People who join a meeting by video are often forgotten, because the screen that shows them faces one way. A research group wants a tabletop tablet telepresence robot. It is a stand that holds a large tablet in portrait format with a webcam above it, and turns and nods them, so that the remote person can face whoever is speaking round the table.

The tablet measures 460 x 284 x 18 mm and weighs 2.3 kg. It must lift out without tools and keep its whole picture in view. The webcam's head is 94 mm wide and weighs 65 g. Its own hinge knuckle is 27 mm wide, with a 3.2 mm hole. Commands come from the USB port of a computer on the table.

The robot works indoors, a few hours a day, among people who touch the screen and lean across the table. About ten are wanted each year. The maker is a small prototype workshop, with no budget for moulds or dies and one technician to assemble.

| Need | Target or limit |
|---|---|
| Turn to each side | at least 130° |
| Nod | upright to at least 40° back |
| Speed, turn / nod | at least 75 / 50° per second |
| Touch on the screen's top corner | 5 N without giving way |
| Foot on the table | at most 300 mm across |
| Height, webcam included | at most 620 mm |
| Mass, tablet included | at most 5 kg |
| Table slope without tipping | 10° |
| Supply | 12 V, at most 120 W |
| Cost without tablet and webcam | at most 1,500 euros |

## Design

**What a 2.3 kg tablet asks of a small foot**

The tablet is more than half the weight, and it stands high and forward. I put the tilt axis 259 mm above the table and 49 mm behind the tablet's back. The tablet's middle is then 58 mm in front of the axis. Upright, it asks 22.6 N x 0.058 m = 1.3 N m, and with cradle and webcam about 1.5 N m. The same overhang loads the pan joint with about 2.2 N m.

A touch of 5 N at the screen's top corner acts 233 mm above the tilt axis and 110 mm beside the pan axis. That is 1.16 N m on the tilt and 0.55 N m on the pan.

A yoke could hold the tablet at its sides, with the axis through its centre of mass, and leave no weight to balance. But its arms would stand about 300 mm apart, with the tilt drive some 150 mm off the pan axis. A narrow column behind the tablet needs far less structure, so I accept the moment and balance it.

**A spring takes the tablet's weight**

Both axes use the same bought servo, a Dynamixel MX-64T. It gives 1.2 N m lasting and 6 N m stalled, with its own gears, encoder and driver. One type for two axes saves cost and spares.

Alone, the tilt servo could not hold 1.5 N m for long. A counterweight would be 1 kg at 150 mm. It would add a quarter to the robot's mass and swing about behind the column. An extension spring does the job with little mass. It runs from a pin in the column's head to a post on the cradle, 137 mm from the axis. Upright it pulls 42.7 N on a 36 mm lever, 1.5 N m. Leaning back, its lever shrinks almost to nothing, as the joint moment of tablet, cradle and webcam does. I estimate the remaining error at 0.12 N m, still to be measured. The pin can move among four holes, 13 mm apart, to suit another tablet.

**The pan servo turns the column but does not carry it**

The servo's shaft bears about 40 N sideways. To take 2.2 N m at that load, its bearings would have to stand 55 mm apart, and the whole servo is 41 mm deep. So a thin four-point ball bearing, 50.8 x 63.5 x 6.35 mm, carries the weight and the moment. It is rated at 4 kN and sees some tens of newtons.

Bearing and servo would now fight over the axis. A coupling leaf of 0.8 mm stainless spring strip, laser cut, ties the servo's hub to the base. Its two crossed pairs of links pass the torque and give way to small errors of position. By estimate, 0.2 mm off centre puts 13 N on the shaft, which a test must confirm.

The bearing sits in a turned steel housing and is clamped by a turned steel sleeve to a milled aluminium turntable. These few round pieces need accurate seats, which sheet cannot give.

**Five wires across 300 degrees**

The pan need not go round and round, so a slip ring would be money spent on travel that nobody uses. A flat lead of five cores, 1.2 x 6 mm, stands on edge in a well between the turntable's rim and the base's rings. One bend of 10.1 mm radius rolls between the two runs. A clear PET cover keeps it in.

A steel pin with a rubber sleeve runs in a groove of the base disc and stops the pan at ±153°, before the lead is taut. The servo's stored range ends at ±150°.

**Flat plates that grip the servos**

For ten a year without tooling, most of the structure is laser-cut acrylic. The longest plate is 485 mm. Cutting it flat takes one short operation, while printing it would mean long hours or a joint in the middle. This choice serves the cost limit more than any other.

The column is two 3 mm plates, 34 mm apart, held by four M6 bolts with turned aluminium spacers. The pan servo's flanges lie in slots of the plates, and the tilt servo is screwed between them. The servos thus brace the column.

**A cradle that the tablet slides into**

Two 3 mm cheeks, 47 mm apart, straddle the 40 mm column. The 3.5 mm on each side has room for the tilt servo's screw heads, which stand 2.6 mm high with their washers. One cheek is screwed to the servo's horn, the other to an idler disc with a ball bearing. Their lower hooks carry the tablet.

A 5 mm acrylic cross bar, lapped into the cheeks, holds the tablet's sides. A milled bevel on its lips leads the tablet in. Every hook leaves 0.5 mm over the tablet's thickness and covers 10 mm of its edge. The picture begins 25 mm in or more, so it stays clear. Sawn aluminium braces and turned spacers tie the cheeks.

The webcam's knuckle is clamped between the cheeks by a screw with a wave washer, and is aimed by hand.

**A thin base made stiff in layers**

The base disc is 254 mm across and 3 mm thick. Three 4 mm rings and a 3 mm engraved dial are cemented on it. Where they overlap, the stack is 18 mm thick, and bending stiffness grows with the cube: 6³ = 216 times the bare disc. The rings also form the lead's well. Their toothed edge meshes with nothing. A 2 mm steel plate underneath takes the bearing's load out to four studs in the stack.

**Enough torque, and not too much**

Bringing the turning parts, about 0.05 kg m², to 90°/s in 0.2 s takes 0.4 N m on average. The tilt, with about 0.07 kg m² to 60°/s, takes 0.37 N m on average, and the spring's error.

The stall torque of 6 N m could throw the robot over before it is screwed down, since its weight resists only about 2 N m forward. So each servo stores a limit on its motor's duty. At 30 % the pan has 1.8 N m at standstill, falling to nothing at 113°/s. At 25 % the tilt has 1.5 N m, falling to nothing at 95°/s; 20 % would give 1.2 N m, too little for a touch on the screen's top corner. These limits must be read back after a power cut, before the tablet goes in.

**Building and mending it**

The base is cemented first, and the lead is then passed through it. The column is built flat on one plate: spacers, servos, second plate, then turntable and bearing. It is lowered into the base and screwed on from below. Cheeks, cross bar and spring follow. No cement holds the column plates or the cheeks, so both servos can be changed.

The tablet is changed with the cradle 48° back on its rubber buffer, where the spring's line has just passed the axis. The power board and a bought USB adapter lie on the table.

**Check against the brief**

- Tablet: met; it slides up out of four hooks without tools, once the webcam is turned back out of its way and its USB plug is pulled, and its picture is clear.
- Turn: met, 150° each way.
- Nod: met, upright to 45° back.
- Speed: met by estimate, 90 and 60°/s. There the limited motors still have 1.8 x (1 - 90/113) = 0.37 N m and 1.5 x (1 - 60/95) = 0.55 N m, more than the spring's error.
- Touch of 5 N: not shown yet. With the spring's error, 0.2 N m if its loads are 5 % off, it asks 1.16 + 0.2 = 1.36 N m. The tilt's duty limit of 25 % gives 6 x 0.25 = 1.5 N m; 20 % would miss by 0.16 N m. Gear friction should help, but I can't count on it. Only 0.14 N m is to spare, and a warm motor gives less. Its torque at 25 % must be measured warm before release, and the touch tested; below 1.36 N m the duty limit has to rise. The step from 20 to 25 % also raises the force on a caught finger from 80 N to 80 x 1.5 / 1.2 = 100 N.
- Foot: met, 254 mm.
- Height: met, under 580 mm at the worst tilt and webcam angle.
- Mass: met by estimate, 3.8 to 4.2 kg; to be weighed.
- Slope: met by estimate, about 13° even when it stands loose. The centre of mass lies 52 mm forward and some 225 mm up, and the line between two feet is 106 mm out.
- Supply: met; both servos stalled take 2 x 4.1 A x 12 V = 98 W.
- Cost: not costed; prices of the parts and the workshop's hours must be added up against the 1,500 euros before release. Laser-cut sheet, one servo type and a plain lead serve it.
- Webcam: met; two 10 mm spacers leave 47 - 20 = 27 mm for its knuckle, and an M3 screw passes its 3.2 mm hole.
- Commands: met; the adapter plugs into the computer's USB port, and its data line reaches both servos.
- A few hours a day: not shown for the flat lead; its turns over the robot's life must be reckoned and set against the maker's bending life.

The small foot has a price: if the robot stands loose, about 4 N from behind at the tablet's top tips it when upright. A 300 mm foot and ballast up to 5 kg would only about double that, so the base is screwed to the table through its rim, and can then no longer be shifted freely. Four wood screws, 4 x 20 mm, come in the box with their washers, and are driven before the tablet goes in. Their holes lie between the feet, and a 5 mm nylon spacer glued under each keeps the rim from bending. A clamp would hold only at the table's edge. Fingers can be caught at the column's head, with up to 100 N by estimate, so safety there is missed. It is missed lower down the column too, as the cheeks' lower spines stand only 5 mm in front of its foot and 22 mm in front of its waist when upright. A guard must keep fingers out of all three places through the whole nod; how it clears the moving cradle has to be worked out. Under the cheeks' heels, which swing out past the foot, no guard fits. The column is therefore tall enough for them to pass 26 mm above the dial, as ISO 13854 asks 25 mm for a finger; a column 20 mm lower would leave 6 mm. If the tablet is lifted out upright, the spring swings the empty cradle back, which is a miss too. A latch must hold the tablet in until the cradle lies on its buffer, and open there by hand; how it stays shut at every other tilt has to be worked out. There is no stop button; pulling the supply plug cuts both drives.

The model that follows still lacks the guard and the latch. I won't release it before both are in.

design.py (build123d, millimetres) builds the pieces and their assembly, and ends with product, the parts list, where each made piece names the folder of its shop programs. Its other words: bodies: what moves as one, the first standing still; joins: how the copies of a body hold; joints: a tree, each at 0 in the pose drawn; holds_by: the pair that keeps a setting, or hand, or load; flexible: thin and springy; stops: copies that meet at the end of a range; springs: their two ends; cables: drawn only; order: each copy with the way it comes from, and how far; show: about six seconds of the product at work; beside: lies by the product; in_place: wound, tied or threaded where it sits; yearly: how many are made in a year; spec: the ratings, loads, sizes and flows of such a product; drives: what moves each axis; tools: tool points with their payload. Part 1 of 3:

FILE: design.py
"""Tabletop telepresence robot: a pan and tilt stand of laser-cut acrylic for an 18 inch tablet and a webcam."""
from math import atan2, cos, degrees, pi, radians, sin, tan

from build123d import *


SHEET = 3  # black acrylic, continuous cast: its thickness holds within 5 %, which the slots allow for
PLAY = 0.15  # each side of a tab or flange in its slot; twice this at the thick cross bar
GRIP = 0.01  # interference of a plug or bearing in its seat
M25_CLEAR, M3_CLEAR, M5_CLEAR, M6_CLEAR = 2.8, 3.4, 5.3, 6.5
M3_THREAD, M3_DRILL = 7.5, 9  # depths of a blind tapped hole
WASHER, SMALL_WASHER, EDGE = 1.6, 0.5, 0.4
KEY_TURN = 8  # the first hole of each pattern in the pan joint stands so many degrees on, so that its pieces fit one way only

# Base
FOOT_D, FOOT_H, FOOT_CIRCLE, FEET, FOOT_ANGLE = 20, 5, 230, 8, -16
HOLD_DOWNS, HOLD_DOWN_ANGLE, HOLD_DOWN_HOLE = 4, FOOT_ANGLE + 67.5, 4.5  # for wood screws 4 x 20 into the table, midway between feet and clear of the leads
BASE_D = 254
BASE_TOP = FOOT_H + SHEET
DIAL_ANGLE = 13  # the pan axis stands so far off the dial's arrow
RING_SHEET, RINGS, RING_BORE, RING_TIP_D, RING_ROOT_D = 4, 3, 120, 180, 166
TEETH, TOOTH_TIP, TOOTH_ROOT, TOOTH_ROUND = 32, 6.5, 11, 1.5
DIAL_D, DOT_CIRCLE, DOT_D, DOT_PITCH, DOTS_A_QUARTER = 182, 156, 2, 4.5, 18
ARROW_FROM, ARROW_TO, ARROW_WIDE, ARROW_NOTCH, ENGRAVE = 71, 85, 12, 2, 0.3
STUD_D, STUD_NOSE_D, STUD_HIGH, STUD_CIRCLE, STUDS, STUD_ANGLE = 8, 6, 11, 138, 4, 10  # they stay under the dial with rings of the thinnest sheet
PLATE_D, PLATE_SHEET = 150, 2  # steel plate under the base
PLATE_Z = FOOT_H - PLATE_SHEET
LEAD_SLOT_ANGLE, LEAD_SLOT_FROM, LEAD_SLOT_TO, LEAD_SLOT_WIDE = 72, 54, 81, 20  # the lead leaves the well through it, between ring and steel plate

# Servo, Dynamixel MX-64: z is the output axis, x runs along the case
SERVO_NOSE, SERVO_TAIL, SERVO_WIDE = 13, 48.1, 40.2
SERVO_FACE, FLANGE, COVER_FACE = 17, 3, 20.5
WAIST_WIDE, WAIST_TAIL, COVER_WIDE, COVER_TAIL = 28.4, 42.7, 27, 41.5
SIDE_HOLES, SIDE_ROWS, END_HOLE, END_ROWS = (-5, 17, 39), 34.6, 45.3, 22
RIB_OFFSET, RIB_THICK, RIB_HIGH = 3.3, 1.2, 2
CASE_SCREW_X, CASE_SCREW_ROWS, CASE_SCREW_SEAT, CASE_SCREW_LEN = 38.5, 22, 18.5, 8
HORN_D, HORN_BACK, HORN_FACE, HORN_CIRCLE, HORN_SCREWS = 28, 19.5, 23.5, 22, 8
HORN_BOSS_D, HORN_BOSS_H, HORN_GAP, OUTPUT_D, OUTPUT_LEN = 10.9, 2.5, 0.3, 8, 5
PORT_X, PORT_Z, PORT_SEAT = 29, -4.5, 10.9
BEARING_BORE, BEARING_D, BEARING_WIDE, BEARING_INNER = 5, 11, 5, 6.9
SIDE_PLACES = [(x, side * SIDE_ROWS / 2) for x in SIDE_HOLES for side in (-1, 1)]
END_PLACES = [(END_HOLE, side * END_ROWS / 2) for side in (-1, 1)]
CASE_SCREW_PLACES = [(CASE_SCREW_X, side * CASE_SCREW_ROWS / 2) for side in (-1, 1)]
RIB_PLACES = [x + side * RIB_OFFSET for x in SIDE_HOLES for side in (-1, 1)]

# Pan joint. A four-point ball bearing, 2 x 2.5 x 0.25 inch, carries the weight and its moment: 2.2 N m upright, 80 N on rings that bear 4 kN.
# The horn is tied to the base by a spring leaf with two crossed pairs of links, which pass the torque and give way in every other direction:
# 0.2 off centre puts 13 N on the servo's shaft, which bears 40, and 0.35 of error in the heights 2 N. At the pan's 1.8 N m it twists 0.1 degrees, at 170 MPa; it bows only past the stall torque.
RACE_BORE, RACE_D, RACE_WIDE, BALL_CIRCLE, BALL_D, BALLS = 50.8, 63.5, 6.35, 57.15, 3.18, 33
LIP, INNER_LIP_D, OUTER_LIP_D, CLAMP_GAP, RUNNING_GAP = 1.2, 54, 60.5, 0.2, 0.5
HOUSING_SEAT, HOUSING_D, HOUSING_FLANGE_D, HOUSING_CIRCLE, HOUSING_SCREWS = RACE_D + 0.03, 71, 82.5, 76.5, 8
SLEEVE_SEAT, SLEEVE_BORE, SLEEVE_RECESS, SLEEVE_FLOOR, SLEEVE_CIRCLE, SLEEVE_SINK = RACE_BORE - 0.01, 30, 46, 2, 39, 6.72
HUB_D, HUB_H, HUB_BORE, HUB_FLOOR = SLEEVE_BORE - 0.8, 13, 11, 4.5  # it runs clear of the sleeve
LEAF_SHEET, LINK_WIDE, LEAF_SLIT, LEAF_RING_D, LEAF_YOKE = 0.8, 1.2, 1.2, OUTER_LIP_D - 1.5, 8
HUB_LINK_X, HUB_LINK_ROOT, BASE_LINK_Y, BASE_LINK_ROOT, LINK_EAR = 16, -3, HOUSING_CIRCLE / 2 * sin(radians(45)), -3, 8
PAN_Z = PLATE_Z + HUB_H + HORN_FACE  # middle of the pan servo
TABLE_D, TABLE_DISC, TABLE_BORE, TAB_LEN = 76, 6, 31, 29
TABLE_Z = BASE_TOP + RUNNING_GAP  # the turntable's heights count from the underside of its rim
SKIRT_BORE, BOSS_D = HOUSING_D + 2 * RUNNING_GAP, SLEEVE_RECESS - 0.1
BOSS_FOOT, TABLE_SHOULDER = FOOT_H + SLEEVE_FLOOR + CLAMP_GAP - TABLE_Z, FOOT_H + RACE_WIDE - TABLE_Z
GROOVE_DEEP = TABLE_SHOULDER + LIP + RUNNING_GAP
KEEL_REAR, KEEL_FRONT, KEEL_UNDER, KEEL_ROUND, KEEL_RELIEF = -27, 50, 4.5, 2.1, (1.6, 1.2)
KEEL_GAPS, CHANNEL_WIDE = ((-18, 18), (33, 42)), COVER_WIDE + 2 * PLAY  # room for the servo's horn and cover
HEAD_WELL_D, HEAD_WELL_TOP = 5, 8.6  # the screw heads stay clear of the leads
KEEL_TOP, STEP_TOP = PAN_Z - COVER_FACE - CLAMP_GAP - TABLE_Z, PAN_Z - SERVO_FACE - TABLE_Z
PAN_STOP, STOP_PIN_X, STOP_PIN_D, STOP_PIN_LEN = 153, 46, 4, 16  # a pin under the keel's nose runs in a groove of the base disc, whose ends stop the pan
PAN_BUFFER_D, PAN_BUFFER_BORE, PAN_BUFFER_LEN, STOP_GROOVE_R = 7, 3.8, 7, 50.5
STOP_PIN_Z = FOOT_H + RUNNING_GAP

# Column, in x and z
COLUMN_Z = TABLE_Z + TABLE_DISC
COLUMN_REAR, FOOT_FRONT, WAIST_FRONT, HEAD_REAR, HEAD_FRONT = -30, 52, 35, -21.5, 47
SHOULDER_Z, REAR_STEP_Z, FRONT_STEP_Z = 92, 201, 203
EAR_X, EAR_Z, EAR_R, ANCHOR_HOLE, ANCHOR_PITCH, ANCHOR_HOLES = -18, 290, 12.5, 8, 13, 4
TIE_X, TIE_Z = (-17.5, 22.5), (106, 191)
PORT_WINDOW_WIDE, RIB_NOTCH = 16, 2.2
TILT_X, TILT_Z = 22, 259  # the cheeks' heels pass 26 above the dial, which leaves room for a finger
SPACER_D = 12
KEEL_SCREWS, TOE_X, TOE_Z = [(-21.5, 19.5), (38.5, 16.3)], 34.5, 12.5  # black screws down in the well clamp each plate to the keel
WINDOW_PLAY, SLOT_RELIEF = 0.25, 1.6
COLUMN_INSIDE = 2 * SERVO_FACE

# Cradle: u from the tilt axis toward the screen, v up along the tablet
LEAN = 26
TABLET_LEN, TABLET_WIDE, TABLET_THICK, TABLET_CORNER = 460, 284, 18, 19  # an 18.4 inch tablet
SCREEN_LEN, SCREEN_WIDE, SCREEN_ROOM, GLASS, GLASS_RIM = 409, 230, 1, 0.8, 2.5
TABLET_BACK, TABLET_FLOOR, HOOK_PLAY = 49, -197, 0.5
HOOK_U = TABLET_BACK + TABLET_THICK + HOOK_PLAY
HOOK_WIDE, HOOK_TIP, HOOK_HEEL = 7, -187, -210
LOWER_SPINE, UPPER_SPINE, SPINE_TOP, LOBE_R = 35, 26, 275, 26
ARM, ARM_ANGLE, STRUT_IN, STRUT_OUT, RIB_WIDE, ARC_R, WINDOW_FLOOR = 137, 5.5, 13, 20, 4, 50, 6
POST_U, POST_V = ARM * sin(radians(ARM_ANGLE)), ARM * cos(radians(ARM_ANGLE))
BAR_SHEET = 5
BAR_V, RUNG_WIDE, LAP_U = 84, 17, 19
BAR_REAR, BAR_FLARE_U, BAR_ARM_REAR, BAR_LIP_U = -11, 33, 40, 76
BAR_ROOT_Y, BAR_FLARE_Y, BAR_END_Y, BAR_LIP_Y = 33, 60, 151, 132
SPRING_WAY, SPRING_WAY_U = 20, 26  # clears the spring in all four anchor holes
HOOK_ROUND, LIP_BEVEL = 0.8, 3  # the bevel leads the tablet in under the lips
CRADLE_BOLT_U, CRADLE_BOLT_V, BOSS_R = 34, (229, 259), 11
STOP_LEAN, STOP_U, BUFFER_D, BUFFER_BORE, BUFFER_LEN = 48, 41, 15, 11.5, 46  # at this lean a rubber buffer on a spacer meets the column's head
STOP_V = (STOP_U * cos(radians(STOP_LEAN)) - (HEAD_FRONT - TILT_X) - BUFFER_D / 2) / sin(radians(STOP_LEAN))
CRADLE_BOLTS = [(CRADLE_BOLT_U, v) for v in CRADLE_BOLT_V] + [(STOP_U, STOP_V)]
BRACE, BRACE_U = 10, (LOWER_SPINE + TABLET_BACK) / 2
BRACE_V = (BAR_V - BRACE / 2, -122)  # one carries the cross bar; the other ties the lower spines, a finger's width from the column
NOD_U, NOD_V, CAM_SPACER_D, CAM_SPACER_LEN = 42, 268, 6, 10  # the webcam's hinge
CRADLE_INSIDE = 2 * HORN_FACE
USB_Y, USB_Z, USB_WIDE, USB_THICK, USB_LEN = 82, 14, 12, 4.5, 12  # USB-A

# Counterbalance
POST_D, NECK_D, NECK_WIDE, POST_THREAD, POST_DRILL = 10, 6, 3, 11, 14
PIN_D, PIN_LEN, CLIP_SEAT, CLIP_GROOVE, CLIP_THICK, CLIP_D = 7.8, 40, 16, 0.75, 0.7, 12  # E-clips DIN 6799 6
SPRING_D, SPRING_WIRE, SPRING_COILS = 12, 1.4, 41  # close wound; wire and count
SPRING_FREE = (SPRING_COILS + 1) * SPRING_WIRE + 2 * (SPRING_D - SPRING_WIRE)
# It is wound to two loads, each within 5 %, which count its initial tension. They balance the cradle within 0.12 N m at every tilt, and within 0.2 at their limits.
SPRING_TENSION, SPRING_LOADS = 10.6, ((103, 29), (120, 42.7))  # N; (length, N), leaning back and upright
PIN_X = EAR_X + ANCHOR_PITCH

# Webcam, Logitech C920: the head alone, its folding clip taken off at the hinge
CAM_WIDE, CAM_HIGH, CAM_DEEP, CAM_FACE, CAM_NOD, CAM_NOSE, CAM_LIFT = 94, 29, 24, 54, 15, -3, 7.8
KNUCKLE_D, KNUCKLE_ROOT, KNUCKLE_WIDE = 8, (-8.5, 12.5), CRADLE_INSIDE - 2 * CAM_SPACER_LEN

# Leads and what lies on the table
WRAP_D, WRAP_WALL, WRAP_PITCH, WRAP_GAP = 10, 0.8, 12, 1
WRAP_CENTRE, WRAP_R, WRAP_FROM, WRAP_TO, WRAP_STRAIGHT = (-1.3, 4, 57), 38, 125, 207, 50
SOCKET_LEN, SOCKET_WIDE, SOCKET_HIGH, SOCKET_FLOOR, SOCKET_WALL, PIN_PITCH, PLUG_HEAD = 9.9, 4.9, 5.9, 1, 0.7, 2.5, 3.5  # Molex 5267 and 5264
CONTACT_D, CONTACT_TAIL, CONTACT_TOP, CONTACT_HOLE, CONTACT_ROW, CRIMP_WIDE = 0.7, 3, 4.9, 0.85, -0.65, 1.5
BOARD_LEN, BOARD_WIDE, BOARD_THICK, BOARD_AT, BOARD_HEADING = 42, 22, 1.6, (-158, -57), 71
JACK_X, JACK_WIDE, JACK_HIGH, JACK_LEN, JACK_FRONT, JACK_AXIS = 11, 10, 11, 13, 12, 6.5  # 5.5 x 2.5 barrel socket, PJ-063BH
BUS_X, BUS_Y = (18, 24, 30), 15.5
TEST_PAD, BOARD_HOLE, BOARD_HOLE_INSET = (7.5, 19), 2.1, 2.6
BOARD_HOLES = [(x, y) for x in (BOARD_HOLE_INSET, BOARD_LEN - BOARD_HOLE_INSET) for y in (BOARD_HOLE_INSET, BOARD_WIDE - BOARD_HOLE_INSET)]
SADDLE_LEN, SADDLE_WING, SADDLE_WALL, SADDLE_R, SADDLE_ANGLES = 10, 7, 0.8, 88, (110, 175)
LEAD_D, WIRE_D = 3, 1.2  # wires are AWG 22, for 7 A
WIRE_TIE_WIDE, WIRE_TIE_WALL, WIRE_TIE_PITCH = 2, 0.6, 2
STRAP_AT, STRAP_WIDE, STRAP_THICK, TAG_LEN, TAG_FLAG = (-62, 12, 402), 10, 1, 16, 18
ADAPTER_AT, ADAPTER_HEADING, ADAPTER_WALL, ADAPTER_AXIS, ADAPTER_PORT_X = (-135, -255), 70, 1.2, 7, 32
ADAPTER_ROWS = [(0, 18, 2, 12), (10, 22, 1, 13), (24, 27, 0, 18), (49, 27, 0, 17), (54, 32, 0, 17), (55, 32, 0, 20), (66, 32, 0, 20)]  # x, width, bottom, top
ADAPTER_RIBS, ADAPTER_CATCHES, ADAPTER_SEAM, ADAPTER_SEAM_Z = (25, 31.5, 45, 48), (17, 60), 0.3, 5

# One flat lead crosses the pan joint: a high-flex ribbon 1.2 x 6, five cores of 0.05 mm strands in FEP, slit into single wires beyond its two tapes.
# It stands on edge, as in a car's steering column: its own spring holds one run on the turntable's rim and the other on the rings' bore, and one bend rolls between them, under a cover.
CORES, TAPE_THICK, TAPE_SPAN = 5, 0.3, 14  # the span is in degrees
RIBBON_WIDE, RIBBON_Z = CORES * WIRE_D, (BASE_TOP + COLUMN_Z) / 2
INNER_RUN, OUTER_RUN = TABLE_D / 2 + TAPE_THICK + WIRE_D / 2, RING_BORE / 2 - TAPE_THICK - WIRE_D / 2
LOOP_R = (OUTER_RUN - INNER_RUN) / 2  # 8.4 times its thickness: the strands are strained 0.25 %
RIM_TAPE_ANGLE, WALL_TAPE_ANGLE, LOOP_SPARE = 51, 83, 7  # at each stop, one run still has 7 degrees or more to spare
LOOP_ANGLE = RIM_TAPE_ANGLE + TAPE_SPAN + LOOP_SPARE + PAN_STOP * OUTER_RUN / (INNER_RUN + OUTER_RUN)
WIRE_BEND, DIVE_ANGLE = 4.5, 30  # where the wires lie still
COVER_SHEET, COVER_GAP, COVER_NOTCH, COVER_SCREW_ROOM = 1, 0.7, 7.5, 2.7  # clear
PAD_R, PAD_LEN, PAD_WIDE, PAD_THICK = 69, 8, 14, 2.5  # the base plate squeezes the five wires 0.7 into a rubber pad
P_CLIP_D, P_CLIP_WIDE, P_CLIP_BAND, P_CLIP_HOLE, P_CLIP_REACH, P_CLIP_END = 3, 10, 1.2, 4.4, 9.5, 14.5  # it closes to 3 on a bundle of 3.25
P_CLIP_SCREW = (-22, 40)  # the clip is on the far plate; the near one is cut alike

UP = (Align.CENTER, Align.CENTER, Align.MIN)
DOWN = (Align.CENTER, Align.CENTER, Align.MAX)


def span(x0, x1, y0, y1):
    """A rectangle between its edges."""
    return Face(Wire.make_polygon([(x0, y0), (x1, y0), (x1, y1), (x0, y1)]))


def rounded_outline(corners):
    """A face through corners (x, y) or (x, y, radius), given anticlockwise."""
    with BuildSketch(mode=Mode.PRIVATE) as outline:
        Polygon(*[c[:2] for c in corners], align=None)
        for x, y, radius in (c for c in corners if len(c) == 3):
            fillet(outline.vertices().sort_by_distance((x, y, 0))[0], radius)
    return outline.sketch


def horn_pattern(start=0):
    return PolarLocations(HORN_CIRCLE / 2, HORN_SCREWS, start)


def keyed(circle, count, start=0):
    """Places evenly round a circle, but for the first."""
    return [Rot(0, 0, start + 360 * k / count + KEY_TURN * (k == 0)) * Pos(circle / 2, 0) for k in range(count)]


STUD_PLACES, HOUSING_PLACES, HUB_PLACES = keyed(STUD_CIRCLE, STUDS, STUD_ANGLE), keyed(HOUSING_CIRCLE, HOUSING_SCREWS), keyed(HORN_CIRCLE, HORN_SCREWS)
LEAF_OUTER, LEAF_INNER = HOUSING_PLACES[-1:] + HOUSING_PLACES[:2], HUB_PLACES[::2]  # three of the housing's screws hold the leaf, and every other one of the hub's
HOUSING_FIXINGS, HUB_FIXINGS = HOUSING_PLACES[2:-1], HUB_PLACES[1::2]
SLEEVE_PLACES = list(PolarLocations(SLEEVE_CIRCLE / 2, 4, 45))


def blind_hole(d, core, thread=M3_THREAD, drill=M3_DRILL):
    """What a drill and a tap take out, down from the origin."""
    return Solid.make_cylinder(d / 2, thread, Plane.YX) + Solid.make_cylinder(core / 2, drill, Plane.YX)


# ---------------------------------------------------------------- base

def make_base_disc():
    half = 180 - PAN_STOP
    tip = Vector(-PAN_BUFFER_D / 2 / sin(radians(half)), 0)
    with BuildSketch() as bore:  # the housing's bore and the stop pin's groove, which leaves a tongue at the back
        Circle(STOP_GROOVE_R)
        Polygon(tip, *[tip + Vector(-RING_BORE, 0).rotate(Axis.Z, side * half) for side in (-1, 1)], align=None, mode=Mode.SUBTRACT)
        Circle(HOUSING_FLANGE_D / 2 + 2 * PLAY)
        fillet([v for e in bore.edges().filter_by(GeomType.LINE) for v in e.vertices()], 1.5)
    with BuildPart() as disc:
        with BuildSketch():
            Circle(BASE_D / 2)
            add(bore.sketch, rotation=-DIAL_ANGLE, mode=Mode.SUBTRACT)
            with Locations(*STUD_PLACES):
                Circle(STUD_NOSE_D / 2 + PLAY, mode=Mode.SUBTRACT)
            with PolarLocations((LEAD_SLOT_FROM + LEAD_SLOT_TO) / 2, 1, LEAD_SLOT_ANGLE - DIAL_ANGLE):
                RectangleRounded(LEAD_SLOT_TO - LEAD_SLOT_FROM, LEAD_SLOT_WIDE, 2, mode=Mode.SUBTRACT)
            with PolarLocations(FOOT_CIRCLE / 2, HOLD_DOWNS, HOLD_DOWN_ANGLE):
                Circle(HOLD_DOWN_HOLE / 2, mode=Mode.SUBTRACT)
        extrude(amount=SHEET)
    return disc.part


def make_toothed_ring():
    flank = [(RING_ROOT_D, -TOOTH_ROOT), (RING_TIP_D, -TOOTH_TIP), (RING_TIP_D, TOOTH_TIP), (RING_ROOT_D, TOOTH_ROOT)]
    corners = [Vector(d / 2, 0).rotate(Axis.Z, 360 * k / TEETH + degrees(wide / d)) for k in range(TEETH) for d, wide in flank]
    with BuildPart() as ring:
        with BuildSketch() as teeth:
            Polygon(*corners, align=None)
            fillet(teeth.vertices(), TOOTH_ROUND)
            Circle(RING_BORE / 2, mode=Mode.SUBTRACT)
            with Locations(*STUD_PLACES):
                Circle(STUD_D / 2 + PLAY, mode=Mode.SUBTRACT)
        extrude(amount=RING_SHEET)
    return ring.part


ARROW = [(ARROW_FROM, -ARROW_WIDE / 2), (ARROW_TO, 0), (ARROW_FROM, ARROW_WIDE / 2), (ARROW_FROM + ARROW_NOTCH, 0)]
DOT_ANGLES = [90 * quarter + 45 + DOT_PITCH * (k - (DOTS_A_QUARTER - 1) / 2) for quarter in range(4) for k in range(DOTS_A_QUARTER)]


def make_dial_ring():
    with BuildPart() as dial:
        with BuildSketch():
            Circle(DIAL_D / 2)
            Circle(RING_BORE / 2, mode=Mode.SUBTRACT)
        extrude(amount=SHEET)
        with BuildSketch(Plane.XY.offset(SHEET)):
            with PolarLocations(0, 4):
                Polygon(*ARROW, align=None)
            with Locations(*[Vector(DOT_CIRCLE / 2, 0).rotate(Axis.Z, angle) for angle in DOT_ANGLES]):
                Circle(DOT_D / 2)
        extrude(amount=-ENGRAVE, mode=Mode.SUBTRACT)
    return dial.part


def make_foot():
    with BuildPart() as foot:
        Cone(0.84 * FOOT_D / 2, FOOT_D / 2, FOOT_H, align=DOWN)
        fillet(foot.edges().group_by(Axis.Z)[0], 1.5)
    return foot.part


def make_table_spacer():
    """It keeps the rim from bending when the base is screwed to the table."""
    return make_sleeve(8, 4.3, FOOT_H)


def make_base_stud():
    """It lines up the rings and stands on the base disc by its shoulder; the base plate is screwed to its nose, metal to metal."""
    with BuildPart() as stud:
        Cylinder(STUD_D / 2, STUD_HIGH, align=UP)
        Cylinder(STUD_NOSE_D / 2, SHEET, align=DOWN)
        chamfer(stud.edges().group_by(Axis.Z)[0] + stud.edges().group_by(Axis.Z)[-1], EDGE)
        with Locations(Location((0, 0, -SHEET), (180, 0, 0))):
            add(blind_hole(3, 2.5), mode=Mode.SUBTRACT)
    return stud.part


def make_base_plate():
    """It takes the pan bearing's load out to the stiff stack of rings."""
    with BuildPart() as plate:
        with BuildSketch() as outline:
            Circle(PLATE_D / 2)
            Circle(OUTER_LIP_D / 2, mode=Mode.SUBTRACT)
            with GridLocations(0, 2 * BASE_LINK_Y, 1, 2):  # room over the leaf's outer links
                RectangleRounded(2 * BASE_LINK_Y - LEAF_YOKE - 2, 4, 1.5, mode=Mode.SUBTRACT)
            fillet([v for v in outline.vertices() if Vector(v).length < OUTER_LIP_D / 2 + 0.01 and abs(v.Y) > 1], 1)
            with Locations(*STUD_PLACES):
                Circle(M3_CLEAR / 2 + PLAY, mode=Mode.SUBTRACT)
            with Locations(*HOUSING_PLACES):
                Circle(M25_CLEAR / 2, mode=Mode.SUBTRACT)
        extrude(amount=PLATE_SHEET)
    return plate.part


# ---------------------------------------------------------------- pan joint

def make_pan_hub():
    with BuildPart() as hub:
        Cylinder(HUB_D / 2, HUB_H, align=UP)
        Hole(HUB_BORE / 2)
        chamfer(hub.edges().filter_by(GeomType.CIRCLE), EDGE)
        with Locations(*HUB_FIXINGS):
            Hole(M25_CLEAR / 2)
            Cylinder(HEAD_WELL_D / 2, HUB_H - HUB_FLOOR, align=UP, mode=Mode.SUBTRACT)
        with Locations(*[place * Rot(180, 0, 0) for place in LEAF_INNER]):
            add(blind_hole(2.5, 2.05), mode=Mode.SUBTRACT)
    return hub.part


def make_coupling_leaf():
    """A pad on the hub hangs in a floating ring by two links along y, and the ring on a yoke under the base plate by two links along x."""
    inside, outside, end = HUB_LINK_X - LINK_WIDE / 2, HUB_LINK_X + LINK_WIDE / 2, 0.45 * LEAF_SLIT
    pad, ring, flat = inside - LEAF_SLIT, outside + LEAF_SLIT, BASE_LINK_Y - LINK_WIDE / 2 - LEAF_SLIT
    inner_slit = [(pad, pad, 8), (pad, HUB_LINK_ROOT, end), (inside, HUB_LINK_ROOT, end), (inside, outside, end)]
    outer_slit = [(ring, -outside, 4), (ring, outside, end), (outside, outside, end), (outside, -outside + LEAF_SLIT, 4 - LEAF_SLIT)]
    with BuildPart() as leaf:
        with BuildSketch() as outline:
            Circle(LEAF_RING_D / 2)
            Rectangle(LEAF_RING_D, 2 * flat, mode=Mode.INTERSECT)
            add(span(BASE_LINK_ROOT - LINK_EAR, BASE_LINK_ROOT, -BASE_LINK_Y - LINK_WIDE / 2, BASE_LINK_Y + LINK_WIDE / 2))
            for y in (-BASE_LINK_Y, BASE_LINK_Y):
                add(span(BASE_LINK_ROOT, BASE_LINK_Y, y - LINK_WIDE / 2, y + LINK_WIDE / 2))
            SlotArc(Edge.make_circle(HOUSING_CIRCLE / 2, start_angle=-45, end_angle=45), LEAF_YOKE)
            fillet([v for v in outline.vertices() if abs(v.Y) > ring and v.X < BASE_LINK_Y - LEAF_YOKE / 2 + end], end)
            for half in (inner_slit, outer_slit):
                add(rounded_outline(half + [(-x, y, r) for x, y, r in reversed(half)]), mode=Mode.SUBTRACT)
            Circle(HUB_BORE / 2, mode=Mode.SUBTRACT)
            with Locations(*LEAF_INNER, *LEAF_OUTER):
                Circle(M25_CLEAR / 2, mode=Mode.SUBTRACT)
        extrude(amount=LEAF_SHEET)
    return leaf.part


def make_bearing_housing():
    """The outer ring is set in it with retaining compound, and shut in between its lip and the base plate."""
    with BuildPart() as housing:
        Cylinder(HOUSING_FLANGE_D / 2, SHEET, align=UP)
        Cylinder(HOUSING_D / 2, RACE_WIDE + LIP, align=UP)
        Hole(OUTER_LIP_D / 2)
        Cylinder(HOUSING_SEAT / 2, RACE_WIDE, align=UP, mode=Mode.SUBTRACT)
        chamfer(housing.edges().group_by(Axis.Z)[0], EDGE)
        with Locations(*HOUSING_PLACES):
            Hole(1.25)
    return housing.part


def make_bearing_sleeve():
    """Its screws clamp the inner ring between its lip and the turntable's shoulder."""
    with BuildPart() as sleeve:
        Cylinder(INNER_LIP_D / 2, LIP, align=DOWN)
        Cylinder(SLEEVE_SEAT / 2, RACE_WIDE - CLAMP_GAP, align=UP)
        Hole(SLEEVE_BORE / 2)
        with Locations((0, 0, SLEEVE_FLOOR)):
            Cylinder(SLEEVE_RECESS / 2, RACE_WIDE, align=UP, mode=Mode.SUBTRACT)
        rims = sleeve.edges().filter_by(GeomType.CIRCLE)
        chamfer(rims.group_by(Axis.Z)[-1] + rims.group_by(SortBy.RADIUS)[0].sort_by(Axis.Z)[-1:], EDGE)
        with Locations(*[place * Location((0, 0, -LIP), (180, 0, 0)) for place in SLEEVE_PLACES]):
            CounterSinkHole(M3_CLEAR / 2, SLEEVE_SINK / 2, counter_sink_angle=90)
    return sleeve.part


def make_race(bore, outside):
    with BuildPart() as race:
        with BuildSketch(Plane.XZ) as section:
            add(span(bore / 2, outside / 2, 0, RACE_WIDE))
            chamfer(section.vertices(), 0.25)
            with Locations((BALL_CIRCLE / 2, RACE_WIDE / 2)):
                Circle(0.52 * BALL_D, mode=Mode.SUBTRACT)
        revolve(axis=Axis.Z)
    return race.part


def make_pan_bearing_inner_ring():
    return make_race(RACE_BORE, BALL_CIRCLE - 0.6 * BALL_D)


def make_pan_bearing_outer_ring():
    return make_race(BALL_CIRCLE + 0.6 * BALL_D, RACE_D)


def make_pan_bearing_balls():
    with BuildPart() as balls:
        with BuildSketch(Plane.XZ):
            with Locations((BALL_CIRCLE / 2, RACE_WIDE / 2 + 0.2 * BALL_D)):
                Rectangle(0.35 * BALL_D, 0.8 * BALL_D)
        revolve(axis=Axis.Z)
        with Locations((0, 0, RACE_WIDE / 2)), PolarLocations(BALL_CIRCLE / 2, BALLS):
            Sphere(BALL_D / 2)
    return balls.part


def keel_outline():
    """The column plates are screwed to the keel's flanks; its two tabs stand in their notches, with a relief on each side for the cutter."""
    with BuildSketch(mode=Mode.PRIVATE) as keel:
        with Locations(((KEEL_REAR + KEEL_FRONT) / 2, 0)):
            RectangleRounded(KEEL_FRONT - KEEL_REAR, COLUMN_INSIDE, KEEL_ROUND)
        Rectangle(TAB_LEN, 2 * (SERVO_FACE + SHEET))
        with GridLocations(TAB_LEN + 2 * KEEL_RELIEF[0], COLUMN_INSIDE + 2 * KEEL_RELIEF[1], 2, 2):
            Circle(KEEL_ROUND, mode=Mode.SUBTRACT)
    return keel.sketch


KEEL_HOLES = [Plane((x, side * SERVO_FACE, z - TABLE_Z), (1, 0, 0), (0, side, 0)).location for side in (-1, 1) for x, z in KEEL_SCREWS]
BOSS_HOLES = [place * Location((0, 0, BOSS_FOOT), (180, 0, 0)) for place in SLEEVE_PLACES]


def make_turntable():
    with BuildPart() as table:
        Cylinder(TABLE_D / 2, TABLE_DISC, align=UP)
        extrude(Pos(0, 0, KEEL_UNDER) * keel_outline(), STEP_TOP - KEEL_UNDER)
        with BuildSketch(Plane.XY.offset(KEEL_TOP)):
            for gap in KEEL_GAPS:
                add(span(*gap, -TABLE_D, TABLE_D))
            add(span(0, KEEL_GAPS[1][0], -CHANNEL_WIDE / 2, CHANNEL_WIDE / 2))
        extrude(amount=STEP_TOP, mode=Mode.SUBTRACT)
        # its skirt covers the bearing housing; a shoulder bears on the inner ring, and a boss enters the sleeve
        Cylinder(SKIRT_BORE / 2, GROOVE_DEEP, align=UP, mode=Mode.SUBTRACT)
        with Locations((0, 0, GROOVE_DEEP)):
            Cylinder(INNER_LIP_D / 2, GROOVE_DEEP - TABLE_SHOULDER, align=DOWN)
            Cylinder(BOSS_D / 2, GROOVE_DEEP - BOSS_FOOT, align=DOWN)
        Hole(TABLE_BORE / 2)
        chamfer(table.edges().group_by(Axis.Z)[0], EDGE)
        with Locations(*END_PLACES):
            Hole(M25_CLEAR / 2)
            Cylinder(HEAD_WELL_D / 2, HEAD_WELL_TOP, align=UP, mode=Mode.SUBTRACT)
        with Locations(*KEEL_HOLES, *BOSS_HOLES):
            add(blind_hole(3, 2.5), mode=Mode.SUBTRACT)
        with Locations((STOP_PIN_X, 0)):
            Hole(STOP_PIN_D / 2 - GRIP)
    return table.part


def make_stop_pin():
    with BuildPart() as pin:  # ISO 2338 4 x 16
        Cylinder(STOP_PIN_D / 2, STOP_PIN_LEN, align=UP)
        chamfer(pin.edges().filter_by(GeomType.CIRCLE), EDGE)
    return pin.part


def make_pan_buffer():
    return make_sleeve(PAN_BUFFER_D, PAN_BUFFER_BORE, PAN_BUFFER_LEN)


def make_lead_cover():
    """It is stuck on the turntable and turns with it; the column's foot fills its slot, and locates it."""
    snug, rear, keel = SERVO_FACE + SHEET + 2 * PLAY, COLUMN_REAR - 1, KEEL_REAR - PLAY
    wide, tongue = SERVO_FACE + SHEET + COVER_SCREW_ROOM, SERVO_FACE - 2
    half = [(RING_BORE, wide), (TAB_LEN, wide, 1), (TAB_LEN, snug, 1), (-TAB_LEN / 2, snug, 1), (-TAB_LEN / 2, wide, 1), (rear, wide, 1), (rear, tongue, 1), (keel, tongue, 1)]
    with BuildPart() as cover:
        with BuildSketch() as outline:
            Circle(RING_BORE / 2 - COVER_GAP)
            add(rounded_outline(half + [(c[0], -c[1], *c[2:]) for c in reversed(half)]), mode=Mode.SUBTRACT)
            with PolarLocations(INNER_RUN, 1, RIM_TAPE_ANGLE - degrees(RIBBON_WIDE / INNER_RUN)):  # the lead comes up here
                Circle(COVER_NOTCH, mode=Mode.SUBTRACT)
            fillet(outline.vertices().group_by(Axis.X)[-1], 2)
        extrude(amount=COVER_SHEET)
    return cover.part


# ---------------------------------------------------------------- servo

PORTS = [Plane((PORT_X, side * PORT_SEAT, PORT_Z), (side, 0, 0), (0, side, 0)).location for side in (-1, 1)]


def contacts():
    return Locations(*[(k * PIN_PITCH, CONTACT_ROW) for k in (-1, 0, 1)])


def make_servo_case():
    waist = SERVO_FACE - FLANGE
    with BuildPart() as case:
        with BuildSketch():
            with Locations(((WAIST_TAIL - SERVO_NOSE) / 2, 0)):
                RectangleRounded(WAIST_TAIL + SERVO_NOSE, WAIST_WIDE, 2)
        extrude(amount=waist)
        with BuildSketch(Plane.XY.offset(waist)):
            with Locations(((SERVO_TAIL - SERVO_NOSE) / 2, 0)):
                RectangleRounded(SERVO_TAIL + SERVO_NOSE, SERVO_WIDE, 1.5)
        extrude(amount=FLANGE)
        with Locations(*[(x, side * (SERVO_WIDE + WAIST_WIDE) / 4, waist) for x in RIB_PLACES for side in (-1, 1)]):
            Box(RIB_THICK, (SERVO_WIDE - WAIST_WIDE) / 2, RIB_HIGH, align=DOWN)
        with BuildSketch(Plane.XY.offset(SERVO_FACE)):
            add(span(0, COVER_TAIL, -COVER_WIDE / 2, COVER_WIDE / 2))
            Circle(HORN_D / 2 + 2 * HORN_GAP, mode=Mode.SUBTRACT)
        extrude(amount=COVER_FACE - SERVO_FACE)
        with Locations((0, 0, SERVO_FACE)):
            Cylinder(SERVO_NOSE - 0.5, HORN_BACK - HORN_GAP - SERVO_FACE, align=UP)
        with Locations(*[(x + 1, y * 1.1, CASE_SCREW_SEAT) for x, y in CASE_SCREW_PLACES]):
            Box(7, 7, SHEET, align=UP, mode=Mode.SUBTRACT)
        mirror(about=Plane.XY)
        with Locations(*SIDE_PLACES, *END_PLACES):
            Hole(M25_CLEAR / 2)
        with Locations(*[(x, y, CASE_SCREW_SEAT) for x, y in CASE_SCREW_PLACES]):
            Cylinder(1, CASE_SCREW_LEN + 2, align=DOWN, mode=Mode.SUBTRACT)
        with Locations((0, 0, HORN_BACK)):
            Cylinder(OUTPUT_D / 2, OUTPUT_LEN + 0.05, align=DOWN, mode=Mode.SUBTRACT)
        # stub for the idler's bearing
        with Locations((0, 0, -SERVO_FACE)):
            Cylinder(BEARING_INNER / 2, COVER_FACE - SERVO_FACE, align=DOWN)
            Cylinder(BEARING_BORE / 2, COVER_FACE + BEARING_WIDE - SERVO_FACE, align=DOWN)
        with Locations((0, 0, -COVER_FACE - BEARING_WIDE)):
            Cylinder(1.5, 8, align=UP, mode=Mode.SUBTRACT)
        with Locations(*PORTS):
            Box(SOCKET_LEN, SOCKET_WIDE, SOCKET_HIGH, align=UP, mode=Mode.SUBTRACT)
            with contacts():
                Cylinder(CONTACT_HOLE / 2, CONTACT_TAIL + 0.5, align=DOWN, mode=Mode.SUBTRACT)
    return case.part


def make_servo_horn():
    top = HORN_FACE + HORN_BOSS_H
    with BuildPart() as horn:
        with Locations((0, 0, HORN_BACK)):
            Cylinder(HORN_D / 2, HORN_FACE - HORN_BACK, align=UP)
            Cylinder(HORN_BOSS_D / 2, top - HORN_BACK, align=UP)
            Cylinder(OUTPUT_D / 2 - 0.025, OUTPUT_LEN, align=DOWN)
        chamfer(horn.edges().group_by(Axis.Z)[-1], EDGE)
        with horn_pattern():
            Hole(1.25)
        with BuildSketch(Plane.XY.offset(top)):  # the centre screw in its well
            Circle(3.6)
            Circle(2.75, mode=Mode.SUBTRACT)
            RegularPolygon(1.25, 6, major_radius=False)
        extrude(amount=-1.5, mode=Mode.SUBTRACT)
    return horn.part


def make_idler_disc():
    with BuildPart() as idler:
        with Locations((0, 0, -HORN_BACK)):
            Cylinder(HORN_D / 2, HORN_FACE - HORN_BACK, align=DOWN)
        Hole(BEARING_D / 2 - 0.75, 2 * HORN_FACE)
        with Locations((0, 0, -COVER_FACE)):
            Cylinder((BEARING_D - GRIP) / 2, BEARING_WIDE, align=DOWN, mode=Mode.SUBTRACT)
        with Locations((0, 0, -HORN_BACK)), horn_pattern():
            Hole(1.25)
    return idler.part


def make_sleeve(outside, bore, length):
    with BuildPart() as sleeve:
        Cylinder(outside / 2, length, align=UP)
        Hole(bore / 2)
    return sleeve.part


def make_bearing_inner_ring():
    return make_sleeve(BEARING_INNER, BEARING_BORE, BEARING_WIDE)


def make_bearing_outer_ring():
    return make_sleeve(BEARING_D, BEARING_INNER + 0.1, BEARING_WIDE)


# ---------------------------------------------------------------- column

def make_column_plate():
    top, notch, notch_top = EAR_Z + EAR_R, TAB_LEN / 2 + PLAY, TABLE_Z + KEEL_TOP + 2 * PLAY
    flange_z = SERVO_FACE - FLANGE / 2
    with BuildPart() as plate:
        with BuildSketch():
            add(rounded_outline([
                (COLUMN_REAR, COLUMN_Z, 10), (-notch, COLUMN_Z), (-notch, notch_top), (notch, notch_top), (notch, COLUMN_Z),
                (TOE_X, COLUMN_Z), (TOE_X, TOE_Z, 1), (FOOT_FRONT, TOE_Z, 5), (FOOT_FRONT, SHOULDER_Z, 8), (WAIST_FRONT, SHOULDER_Z, 8),
                (WAIST_FRONT, FRONT_STEP_Z, 5), (HEAD_FRONT, FRONT_STEP_Z, 4), (HEAD_FRONT, top, EAR_R),
                (EAR_X, top), (EAR_X, EAR_Z), (HEAD_REAR, EAR_Z), (HEAD_REAR, REAR_STEP_Z), (COLUMN_REAR, REAR_STEP_Z, 8)]))
            with Locations((EAR_X, EAR_Z)):
                Circle(EAR_R)
            with Locations(*[(EAR_X + k * ANCHOR_PITCH, EAR_Z) for k in range(ANCHOR_HOLES)]):
                Circle(ANCHOR_HOLE / 2, mode=Mode.SUBTRACT)
            with Locations(*[(x, sum(TIE_Z) / 2) for x in TIE_X]):
                SlotCenterToCenter(TIE_Z[1] - TIE_Z[0], M6_CLEAR, rotation=90, mode=Mode.SUBTRACT)
            with Locations(*KEEL_SCREWS, P_CLIP_SCREW):
                Circle(M3_CLEAR / 2, mode=Mode.SUBTRACT)
        extrude(amount=SHEET)
        with BuildSketch() as tilt_window:
            with Locations((TILT_X, TILT_Z)):
                Circle(HORN_D / 2 + RUNNING_GAP)
                Rectangle(COVER_WIDE + 2 * WINDOW_PLAY, COVER_TAIL + WINDOW_PLAY, align=(Align.CENTER, Align.MAX))
            fillet(tilt_window.vertices().group_by(Axis.Y)[0], 0.6)
            with Locations(*[(TILT_X + y, TILT_Z - x) for x, y in SIDE_PLACES + END_PLACES]):
                Circle(M25_CLEAR / 2)
        extrude(amount=SHEET, mode=Mode.SUBTRACT)
        with BuildSketch():  # the pan servo's flanges, ribs and socket
            for side in (-1, 1):
                with Locations(((SERVO_TAIL - SERVO_NOSE) / 2, PAN_Z + side * flange_z)):
                    Rectangle(SERVO_TAIL + SERVO_NOSE + 2 * PLAY, FLANGE + 2 * PLAY)
                    with GridLocations(SERVO_TAIL + SERVO_NOSE + 2 * PLAY - SLOT_RELIEF, 0, 2, 1):  # round reliefs keep the corners from cracking
                        SlotCenterToCenter(FLANGE, SLOT_RELIEF, rotation=90)
                with Locations(*[(x, PAN_Z + side * (flange_z - RIB_HIGH + 0.2)) for x in RIB_PLACES]):
                    RectangleRounded(RIB_NOTCH, 2 * RIB_HIGH, 0.6)
            with Locations((PORT_X, PAN_Z)):
                Rectangle(PORT_WINDOW_WIDE, 2 * flange_z)
        extrude(amount=SHEET, mode=Mode.SUBTRACT)
    return plate.part


def make_spacer(length, outside=SPACER_D, bore=M6_CLEAR, edge=EDGE):
    with BuildPart() as spacer:
        Cylinder(outside / 2, length, align=UP)
        chamfer(spacer.edges().filter_by(GeomType.CIRCLE), edge)
        Hole(bore / 2)
    return spacer.part


def make_column_spacer():
    return make_spacer(COLUMN_INSIDE)


def make_cradle_spacer():
    return make_spacer(CRADLE_INSIDE)


def make_camera_spacer():
    return make_spacer(CAM_SPACER_LEN, CAM_SPACER_D, 3.2, 0.2)


def make_stop_buffer():
    return make_sleeve(BUFFER_D, BUFFER_BORE, BUFFER_LEN)


def make_spring_pin():
    """A clip inside each plate keeps it in; with the clips off it slides out, to go into another hole."""
    with BuildPart() as pin:
        Cylinder(PIN_D / 2, PIN_LEN)
        chamfer(pin.edges().filter_by(GeomType.CIRCLE), EDGE)
        Cylinder(PIN_D / 2, NECK_WIDE, mode=Mode.SUBTRACT)
        with Locations(*[(0, 0, side * (CLIP_SEAT + CLIP_GROOVE / 2)) for side in (-1, 1)]):
            Cylinder(PIN_D / 2, CLIP_GROOVE, mode=Mode.SUBTRACT)
        Cylinder(NECK_D / 2, PIN_LEN)
    return pin.part


def make_pin_clip():
    with BuildPart() as clip:  # DIN 6799 6
        with BuildSketch():
            Circle(CLIP_D / 2)
            Circle(NECK_D / 2, mode=Mode.SUBTRACT)
            Rectangle(5.26, CLIP_D, align=(Align.CENTER, Align.MAX), mode=Mode.SUBTRACT)
        extrude(amount=CLIP_THICK)
    return clip.part


def make_spring_post():
    with BuildPart() as post:
        Cylinder(POST_D / 2, CRADLE_INSIDE)
        chamfer(post.edges().filter_by(GeomType.CIRCLE), EDGE)
        Cylinder(POST_D / 2, NECK_WIDE, mode=Mode.SUBTRACT)
        Cylinder(NECK_D / 2, NECK_WIDE)
        with Locations(*[Rot(turn, 0, 0) * Pos(0, 0, CRADLE_INSIDE / 2) for turn in (0, 180)]):  # M5
            Cylinder(2.5, POST_THREAD, align=DOWN, mode=Mode.SUBTRACT)
            Cylinder(2.1, POST_DRILL, align=DOWN, mode=Mode.SUBTRACT)
    return post.part


CRADLE = Pos(TILT_X, 0, TILT_Z) * Rot(0, -LEAN, 0)
PIN_AT, POST_AT = Vector(PIN_X, 0, EAR_Z), (CRADLE * Pos(POST_U, 0, POST_V)).position
SPRING_AXIS = (POST_AT - PIN_AT).normalized()
SPRING_ENDS = [at + SPRING_AXIS * way * (NECK_D + SPRING_WIRE) / 2 for at, way in ((PIN_AT, -1), (POST_AT, 1))]  # the hooks' crowns
SPRING_FITTED = (SPRING_ENDS[1] - SPRING_ENDS[0]).length


def make_spring():
    hook, wire = (SPRING_D - SPRING_WIRE) / 2, SPRING_WIRE / 2
    with BuildPart() as spring:
        with BuildSketch(Plane.XZ):
            with Locations((0, SPRING_FITTED / 2)):
                SlotOverall(SPRING_FITTED, 2 * hook, rotation=90)
                SlotOverall(SPRING_FITTED - 2 * wire, 2 * (hook - wire / 2), rotation=90, mode=Mode.SUBTRACT)
        extrude(amount=wire, both=True)
        with BuildSketch(Plane.XY.offset(2 * hook - wire)):
            Circle(hook + wire)
            Circle(hook - wire, mode=Mode.SUBTRACT)
        extrude(amount=SPRING_FITTED - 2 * (2 * hook - wire))
    return spring.part

# ---------------------------------------------------------------- cradle

def make_cheek():
    arm, bar = Rot(0, 0, -ARM_ANGLE), BAR_V + BAR_SHEET / 2
    with BuildSketch() as windows:
        add(arm * span(-STRUT_IN, 2 * LOBE_R, 0, ARM))
        add(span(-2 * LOBE_R, LOWER_SPINE, WINDOW_FLOOR, POST_V), mode=Mode.INTERSECT)
        with Locations((0, 0), (POST_U, POST_V)):
            Circle(LOBE_R, mode=Mode.SUBTRACT)
        add(Face(Wire.make_circle(ARC_R + RIB_WIDE / 2), [Wire.make_circle(ARC_R - RIB_WIDE / 2)]), mode=Mode.SUBTRACT)
        add(arm * span(-RIB_WIDE / 2, RIB_WIDE / 2, 0, bar), mode=Mode.SUBTRACT)
        add(span(-2 * LOBE_R, TABLET_BACK, bar - RUNG_WIDE / 2, bar + RUNG_WIDE / 2), mode=Mode.SUBTRACT)
        fillet(windows.vertices(), 1.5)
    with BuildPart() as cheek:
        with BuildSketch():
            add(rounded_outline([
                (LOWER_SPINE, HOOK_HEEL, 6), (HOOK_U + HOOK_WIDE, HOOK_HEEL, 4), (HOOK_U + HOOK_WIDE, HOOK_TIP, 3), (HOOK_U, HOOK_TIP, 3),
                (HOOK_U, TABLET_FLOOR, HOOK_ROUND), (TABLET_BACK, TABLET_FLOOR, 3), (TABLET_BACK, SPINE_TOP, 2), (UPPER_SPINE, SPINE_TOP, 2),
                (UPPER_SPINE, POST_V + LOBE_R, 6), (POST_U, POST_V + LOBE_R), (0, 0), (0, -LOBE_R), (LOWER_SPINE, -LOBE_R, 3)]))
            with Locations((0, 0), (POST_U, POST_V)):
                Circle(LOBE_R)
            add(arm * span(-STRUT_OUT, STRUT_OUT, 0, ARM))
            with Locations((CRADLE_BOLT_U, CRADLE_BOLT_V[1])):
                add(Face(Wire.make_circle(BOSS_R)) & span(-BOSS_R - 1, 0, -BOSS_R - 1, BOSS_R + 1))
            add(windows.sketch, mode=Mode.SUBTRACT)
            add(span(-LOBE_R, LAP_U, BAR_V - 2 * PLAY, BAR_V + BAR_SHEET + 2 * PLAY), mode=Mode.SUBTRACT)
        extrude(amount=SHEET)
        Hole(BEARING_D / 2 + PLAY)
        with horn_pattern(-ARM_ANGLE):
            Hole(M25_CLEAR / 2)
        with Locations((POST_U, POST_V)):
            Hole(M5_CLEAR / 2)
        with Locations(*CRADLE_BOLTS):
            Hole(M6_CLEAR / 2)
        with Locations((NOD_U, NOD_V), *[(BRACE_U, v) for v in BRACE_V]):
            Hole(M3_CLEAR / 2)
    return cheek.part


HOOK_Y = TABLET_WIDE / 2 + HOOK_PLAY
BEVEL_END, BEVEL_DEEP = (HOOK_U - HOOK_ROUND, HOOK_Y - HOOK_ROUND), LIP_BEVEL + HOOK_ROUND  # the cutter's point runs into the hook's corner


def make_cross_bar():
    half = [(TABLET_BACK, HOOK_Y, 2), (HOOK_U, HOOK_Y, HOOK_ROUND), (HOOK_U, BAR_LIP_Y, 4), (BAR_LIP_U, BAR_LIP_Y, 4), (BAR_LIP_U, BAR_END_Y, 5),
            (BAR_ARM_REAR, BAR_END_Y, 4), (BAR_FLARE_U, BAR_FLARE_Y, 10), (BAR_REAR, BAR_ROOT_Y, 4), (BAR_REAR, SPRING_WAY / 2, 2), (SPRING_WAY_U, SPRING_WAY / 2, 8)]
    with BuildPart() as bar:
        with BuildSketch():
            add(rounded_outline(half + [(u, -y, r) for u, y, r in reversed(half)]))
            with Locations(*[(LAP_U, side * (HORN_FACE + SHEET / 2)) for side in (-1, 1)]):
                Rectangle(TABLET_BACK, SHEET + 2 * PLAY, align=(Align.MIN, Align.CENTER), mode=Mode.SUBTRACT)
            with Locations((BRACE_U, 0)):
                Circle(M3_CLEAR / 2 + PLAY, mode=Mode.SUBTRACT)
        extrude(amount=BAR_SHEET)
        with BuildSketch(Plane.XY.offset(BAR_SHEET)):
            with Locations((BEVEL_END[0], 0)):
                SlotCenterToCenter(2 * BEVEL_END[1], 2 * BEVEL_DEEP, rotation=90)
        extrude(amount=-LIP_BEVEL - HOOK_ROUND / 2, taper=45, mode=Mode.SUBTRACT)
    return bar.part


def make_cradle_brace():
    with BuildPart() as brace:
        Box(BRACE, BRACE, CRADLE_INSIDE)
        with Locations(*[Rot(turn, 0, 0) * Pos(0, 0, CRADLE_INSIDE / 2) for turn in (0, 180)]):
            add(blind_hole(3, 2.5), mode=Mode.SUBTRACT)
        with Locations(Rot(90, 0, 0)):  # M3, for the cross bar
            Hole(1.5)
    return brace.part


# ---------------------------------------------------------------- tablet and webcam

def tablet_outline(inset):
    RectangleRounded(TABLET_WIDE - 2 * inset, TABLET_LEN - 2 * inset, TABLET_CORNER + (inset / 4 if inset > GLASS_RIM else -inset))


def make_tablet():
    with BuildPart() as tablet:
        for z, inset in ((0, 62), (6.5, 28), (10.5, 6), (12, 1.5), (13.5, 0), (16.8, 0), (TABLET_THICK, 1)):
            with BuildSketch(Plane.XY.offset(z)):
                tablet_outline(inset)
        loft(ruled=True)
        with BuildSketch(Plane.XY.offset(TABLET_THICK)):
            tablet_outline(GLASS_RIM)
        extrude(amount=-GLASS, mode=Mode.SUBTRACT)
        with Locations(*[(USB_Y - k * 22, -TABLET_LEN / 2, USB_Z) for k in range(2)]):  # USB-A sockets
            Box(USB_WIDE - GRIP, 2 * USB_LEN, USB_THICK - GRIP, mode=Mode.SUBTRACT)
        with Locations(*[(-100, end * TABLET_LEN / 2, 15) for end in (-1, 1)]), GridLocations(4, 0, 10, 1):  # loudspeaker slots
            Box(2.5, 4, 1.6, mode=Mode.SUBTRACT)
        with Locations(*[(-TABLET_WIDE / 2, y, 15) for y in (-178, -165, -152)]):  # dock contacts
            Box(2, 5, 2, mode=Mode.SUBTRACT)
        with Locations(*[Location((-TABLET_WIDE / 2, y, 15), (0, 90, 0)) for y in (-185, -30)]):  # pinholes
            Cylinder(0.8, 4, mode=Mode.SUBTRACT)
        with Locations((TABLET_WIDE / 2, 158, 15)):  # power key
            Box(1.6, 10, 2)
    return tablet.part


def make_tablet_bezel():
    with BuildPart() as bezel:
        with BuildSketch(Plane.XY.offset(TABLET_THICK)):
            tablet_outline(GLASS_RIM)
            Rectangle(SCREEN_WIDE + 2 * SCREEN_ROOM, SCREEN_LEN + 2 * SCREEN_ROOM, mode=Mode.SUBTRACT)
            with Locations((-(TABLET_WIDE + SCREEN_WIDE) / 4, 0)):  # its own camera, between two microphones
                Circle(2.5, mode=Mode.SUBTRACT)
                with GridLocations(0, 20, 1, 2):
                    Circle(1, mode=Mode.SUBTRACT)
        extrude(amount=-GLASS)
    return bezel.part


def make_tablet_screen():
    with BuildPart() as screen:
        with Locations((0, 0, TABLET_THICK)):
            Box(SCREEN_WIDE, SCREEN_LEN, GLASS, align=DOWN)
    return screen.part


CAM_BODY = Pos(CAM_NOSE, 0, CAM_LIFT) * Rot(0, CAM_NOD, 0)
CAM_FRONT = Plane(CAM_BODY * Plane((0, 0, CAM_HIGH / 2), (0, 1, 0), (1, 0, 0)).location)
CAM_WINDOW = (CAM_FACE - 6, CAM_HIGH - 7, 1)


def make_webcam():
    root, tip = Vector(0, CAM_FACE / 2), Vector(-8, CAM_WIDE / 2)
    half = [(root.X, root.Y), (tip.X, tip.Y, 4), (-16, tip.Y, 4), (-CAM_DEEP, 16, 30)]
    with BuildPart() as cam:
        extrude(CAM_BODY * rounded_outline(half + [(c[0], -c[1], *c[2:]) for c in reversed(half)]), CAM_HIGH)
        fillet([e for f in cam.faces().filter_by(Plane(CAM_BODY)) for e in f.edges()], 1.2)
        with BuildSketch(Plane(CAM_BODY * Plane.XZ.location)):  # the underside rises toward the back
            Polygon((-CAM_DEEP - 1, -1), (-6, -1), (-CAM_DEEP - 1, 5), align=None)
        extrude(amount=CAM_WIDE, both=True, mode=Mode.SUBTRACT)
        with BuildSketch(Plane.XZ):  # the knuckle of its hinge
            SlotArc(Edge.make_line((0, 0), KNUCKLE_ROOT), KNUCKLE_D)
            Circle(1.6, mode=Mode.SUBTRACT)
        extrude(amount=KNUCKLE_WIDE / 2, both=True)
        with BuildSketch(CAM_FRONT):
            RectangleRounded(*CAM_WINDOW)
        extrude(amount=-GLASS, mode=Mode.SUBTRACT)
        with Locations(CAM_FRONT):  # lens
            Cylinder(9, 1.3, align=DOWN, mode=Mode.SUBTRACT)
            Cylinder(6, 2, align=DOWN, mode=Mode.SUBTRACT)
            Cylinder(3.5, 4, align=DOWN, mode=Mode.SUBTRACT)
        for side in (-1, 1):  # microphone grilles
            along = Vector(tip.X, side * (tip.Y - root.Y)).normalized()
            middle = Vector(0, side * root.Y, CAM_HIGH / 2) + along * 10
            with BuildSketch(Plane(CAM_BODY * Plane(middle, along, (side * along.Y, -side * along.X, 0)).location)):
                with GridLocations(2.6, 2.2, 7, 11):
                    Circle(0.6)
            extrude(amount=-0.8, mode=Mode.SUBTRACT)
            with BuildSketch(Plane(CAM_BODY * Plane((-11.8, side * tip.Y, CAM_HIGH / 2 + 1), (1, 0, 0), (0, side, 0)).location)):
                with GridLocations(2, 2.2, 3, 10):
                    Circle(0.6)
            extrude(amount=-0.8, mode=Mode.SUBTRACT)
    return cam.part


def make_webcam_window():
    with BuildPart() as window:
        with BuildSketch(CAM_FRONT):
            RectangleRounded(*CAM_WINDOW)
        extrude(amount=-GLASS)
    return window.part


# ---------------------------------------------------------------- leads, plugs and boards

def make_bus_socket():
    with BuildPart() as socket:
        Box(SOCKET_LEN, SOCKET_WIDE, SOCKET_HIGH, align=UP)
        extrude(Pos(0, 0, SOCKET_FLOOR) * plug_section(), SOCKET_HIGH, mode=Mode.SUBTRACT)
        with Locations((0, 0, -CONTACT_TAIL)), contacts():
            Cylinder(CONTACT_D / 2, CONTACT_TAIL + CONTACT_TOP, align=UP)
    return socket.part


def plug_section(grip=0):
    """One cut corner lets the plug in one way only."""
    x, y = (SOCKET_LEN + grip) / 2 - SOCKET_WALL, (SOCKET_WIDE + grip) / 2 - SOCKET_WALL
    return rounded_outline([(-x, -y), (x, -y), (x, y - 1), (x - 1, y), (-x, y)])


def make_bus_plug():
    with BuildPart() as plug:
        extrude(Pos(0, 0, SOCKET_FLOOR) * plug_section(GRIP), SOCKET_HIGH - SOCKET_FLOOR)
        with Locations((0, 0, SOCKET_HIGH)):
            Box(SOCKET_LEN, SOCKET_WIDE - 1, PLUG_HEAD, align=UP)
        with contacts():
            Cylinder(CONTACT_D / 2, SOCKET_HIGH, align=UP, mode=Mode.SUBTRACT)
        with Locations((0, 0, CONTACT_TOP)), contacts():  # each wire's crimp cavity
            Box(CRIMP_WIDE, CRIMP_WIDE, SOCKET_HIGH, align=UP, mode=Mode.SUBTRACT)
    return plug.part


BUS_PLACES = [Pos(x, BUS_Y, BOARD_THICK) * Rot(0, 0, 90) for x in BUS_X]
JACK_PLACE = Pos(JACK_X, BOARD_WIDE / 2, BOARD_THICK) * Rot(0, 0, -90)
JACK_TABS, JACK_PEG = [(0, 0, 3, 0), (0, -6, 2.3, 0), (-4.5, -7, 2.5, 90), (4.5, -7, 2.5, 90)], (0, -9)  # x, y, length and turn of each slot


def make_power_board():
    with BuildPart() as board:
        with BuildSketch():
            RectangleRounded(BOARD_LEN, BOARD_WIDE, 1, align=Align.MIN)
        extrude(amount=BOARD_THICK)
        with Locations(*BUS_PLACES), contacts():
            Hole(CONTACT_HOLE / 2)
        with Locations(TEST_PAD):
            Hole(0.5)
        with Locations(*BOARD_HOLES):
            Hole(BOARD_HOLE / 2)
        with BuildSketch(Plane(JACK_PLACE)):
            for x, y, length, turn in JACK_TABS:
                with Locations((x, y)):
                    SlotOverall(length, 1, rotation=turn)
            with Locations(JACK_PEG):
                Circle(0.8)
        extrude(amount=-BOARD_THICK, mode=Mode.SUBTRACT)
    return board.part


def make_power_jack():
    mouth = Location((0, -JACK_FRONT, JACK_AXIS), (-90, 0, 0))
    with BuildPart() as jack:
        with Locations((0, -JACK_FRONT, 0)):
            Box(JACK_WIDE, 3.5, JACK_HIGH, align=(Align.CENTER, Align.MIN, Align.MIN))
            Box(JACK_WIDE, JACK_LEN, JACK_AXIS, align=(Align.CENTER, Align.MIN, Align.MIN))
        with Locations(mouth):
            Cylinder(4, JACK_LEN, align=UP)
            Cylinder(3.2, 9.5, align=UP, mode=Mode.SUBTRACT)
        with Locations(mouth * Pos(0, 0, 1)):
            Cylinder(1.2, 9.5, align=UP)
        for x, y, length, turn in JACK_TABS:
            with Locations((x, y, 2)):
                Box(length - 0.6, 0.5, 5.5, rotation=(0, 0, turn), align=DOWN)
        with Locations(JACK_PEG):
            Cylinder(0.7, 1.2, align=DOWN)
    return jack.part


ADAPTER_LEN = ADAPTER_ROWS[-1][0]
ADAPTER_PORT = Plane((ADAPTER_PORT_X, 7.5, ADAPTER_AXIS + SOCKET_WIDE / 2 - 1), (1, 0, 0), (0, 1, 0)).location
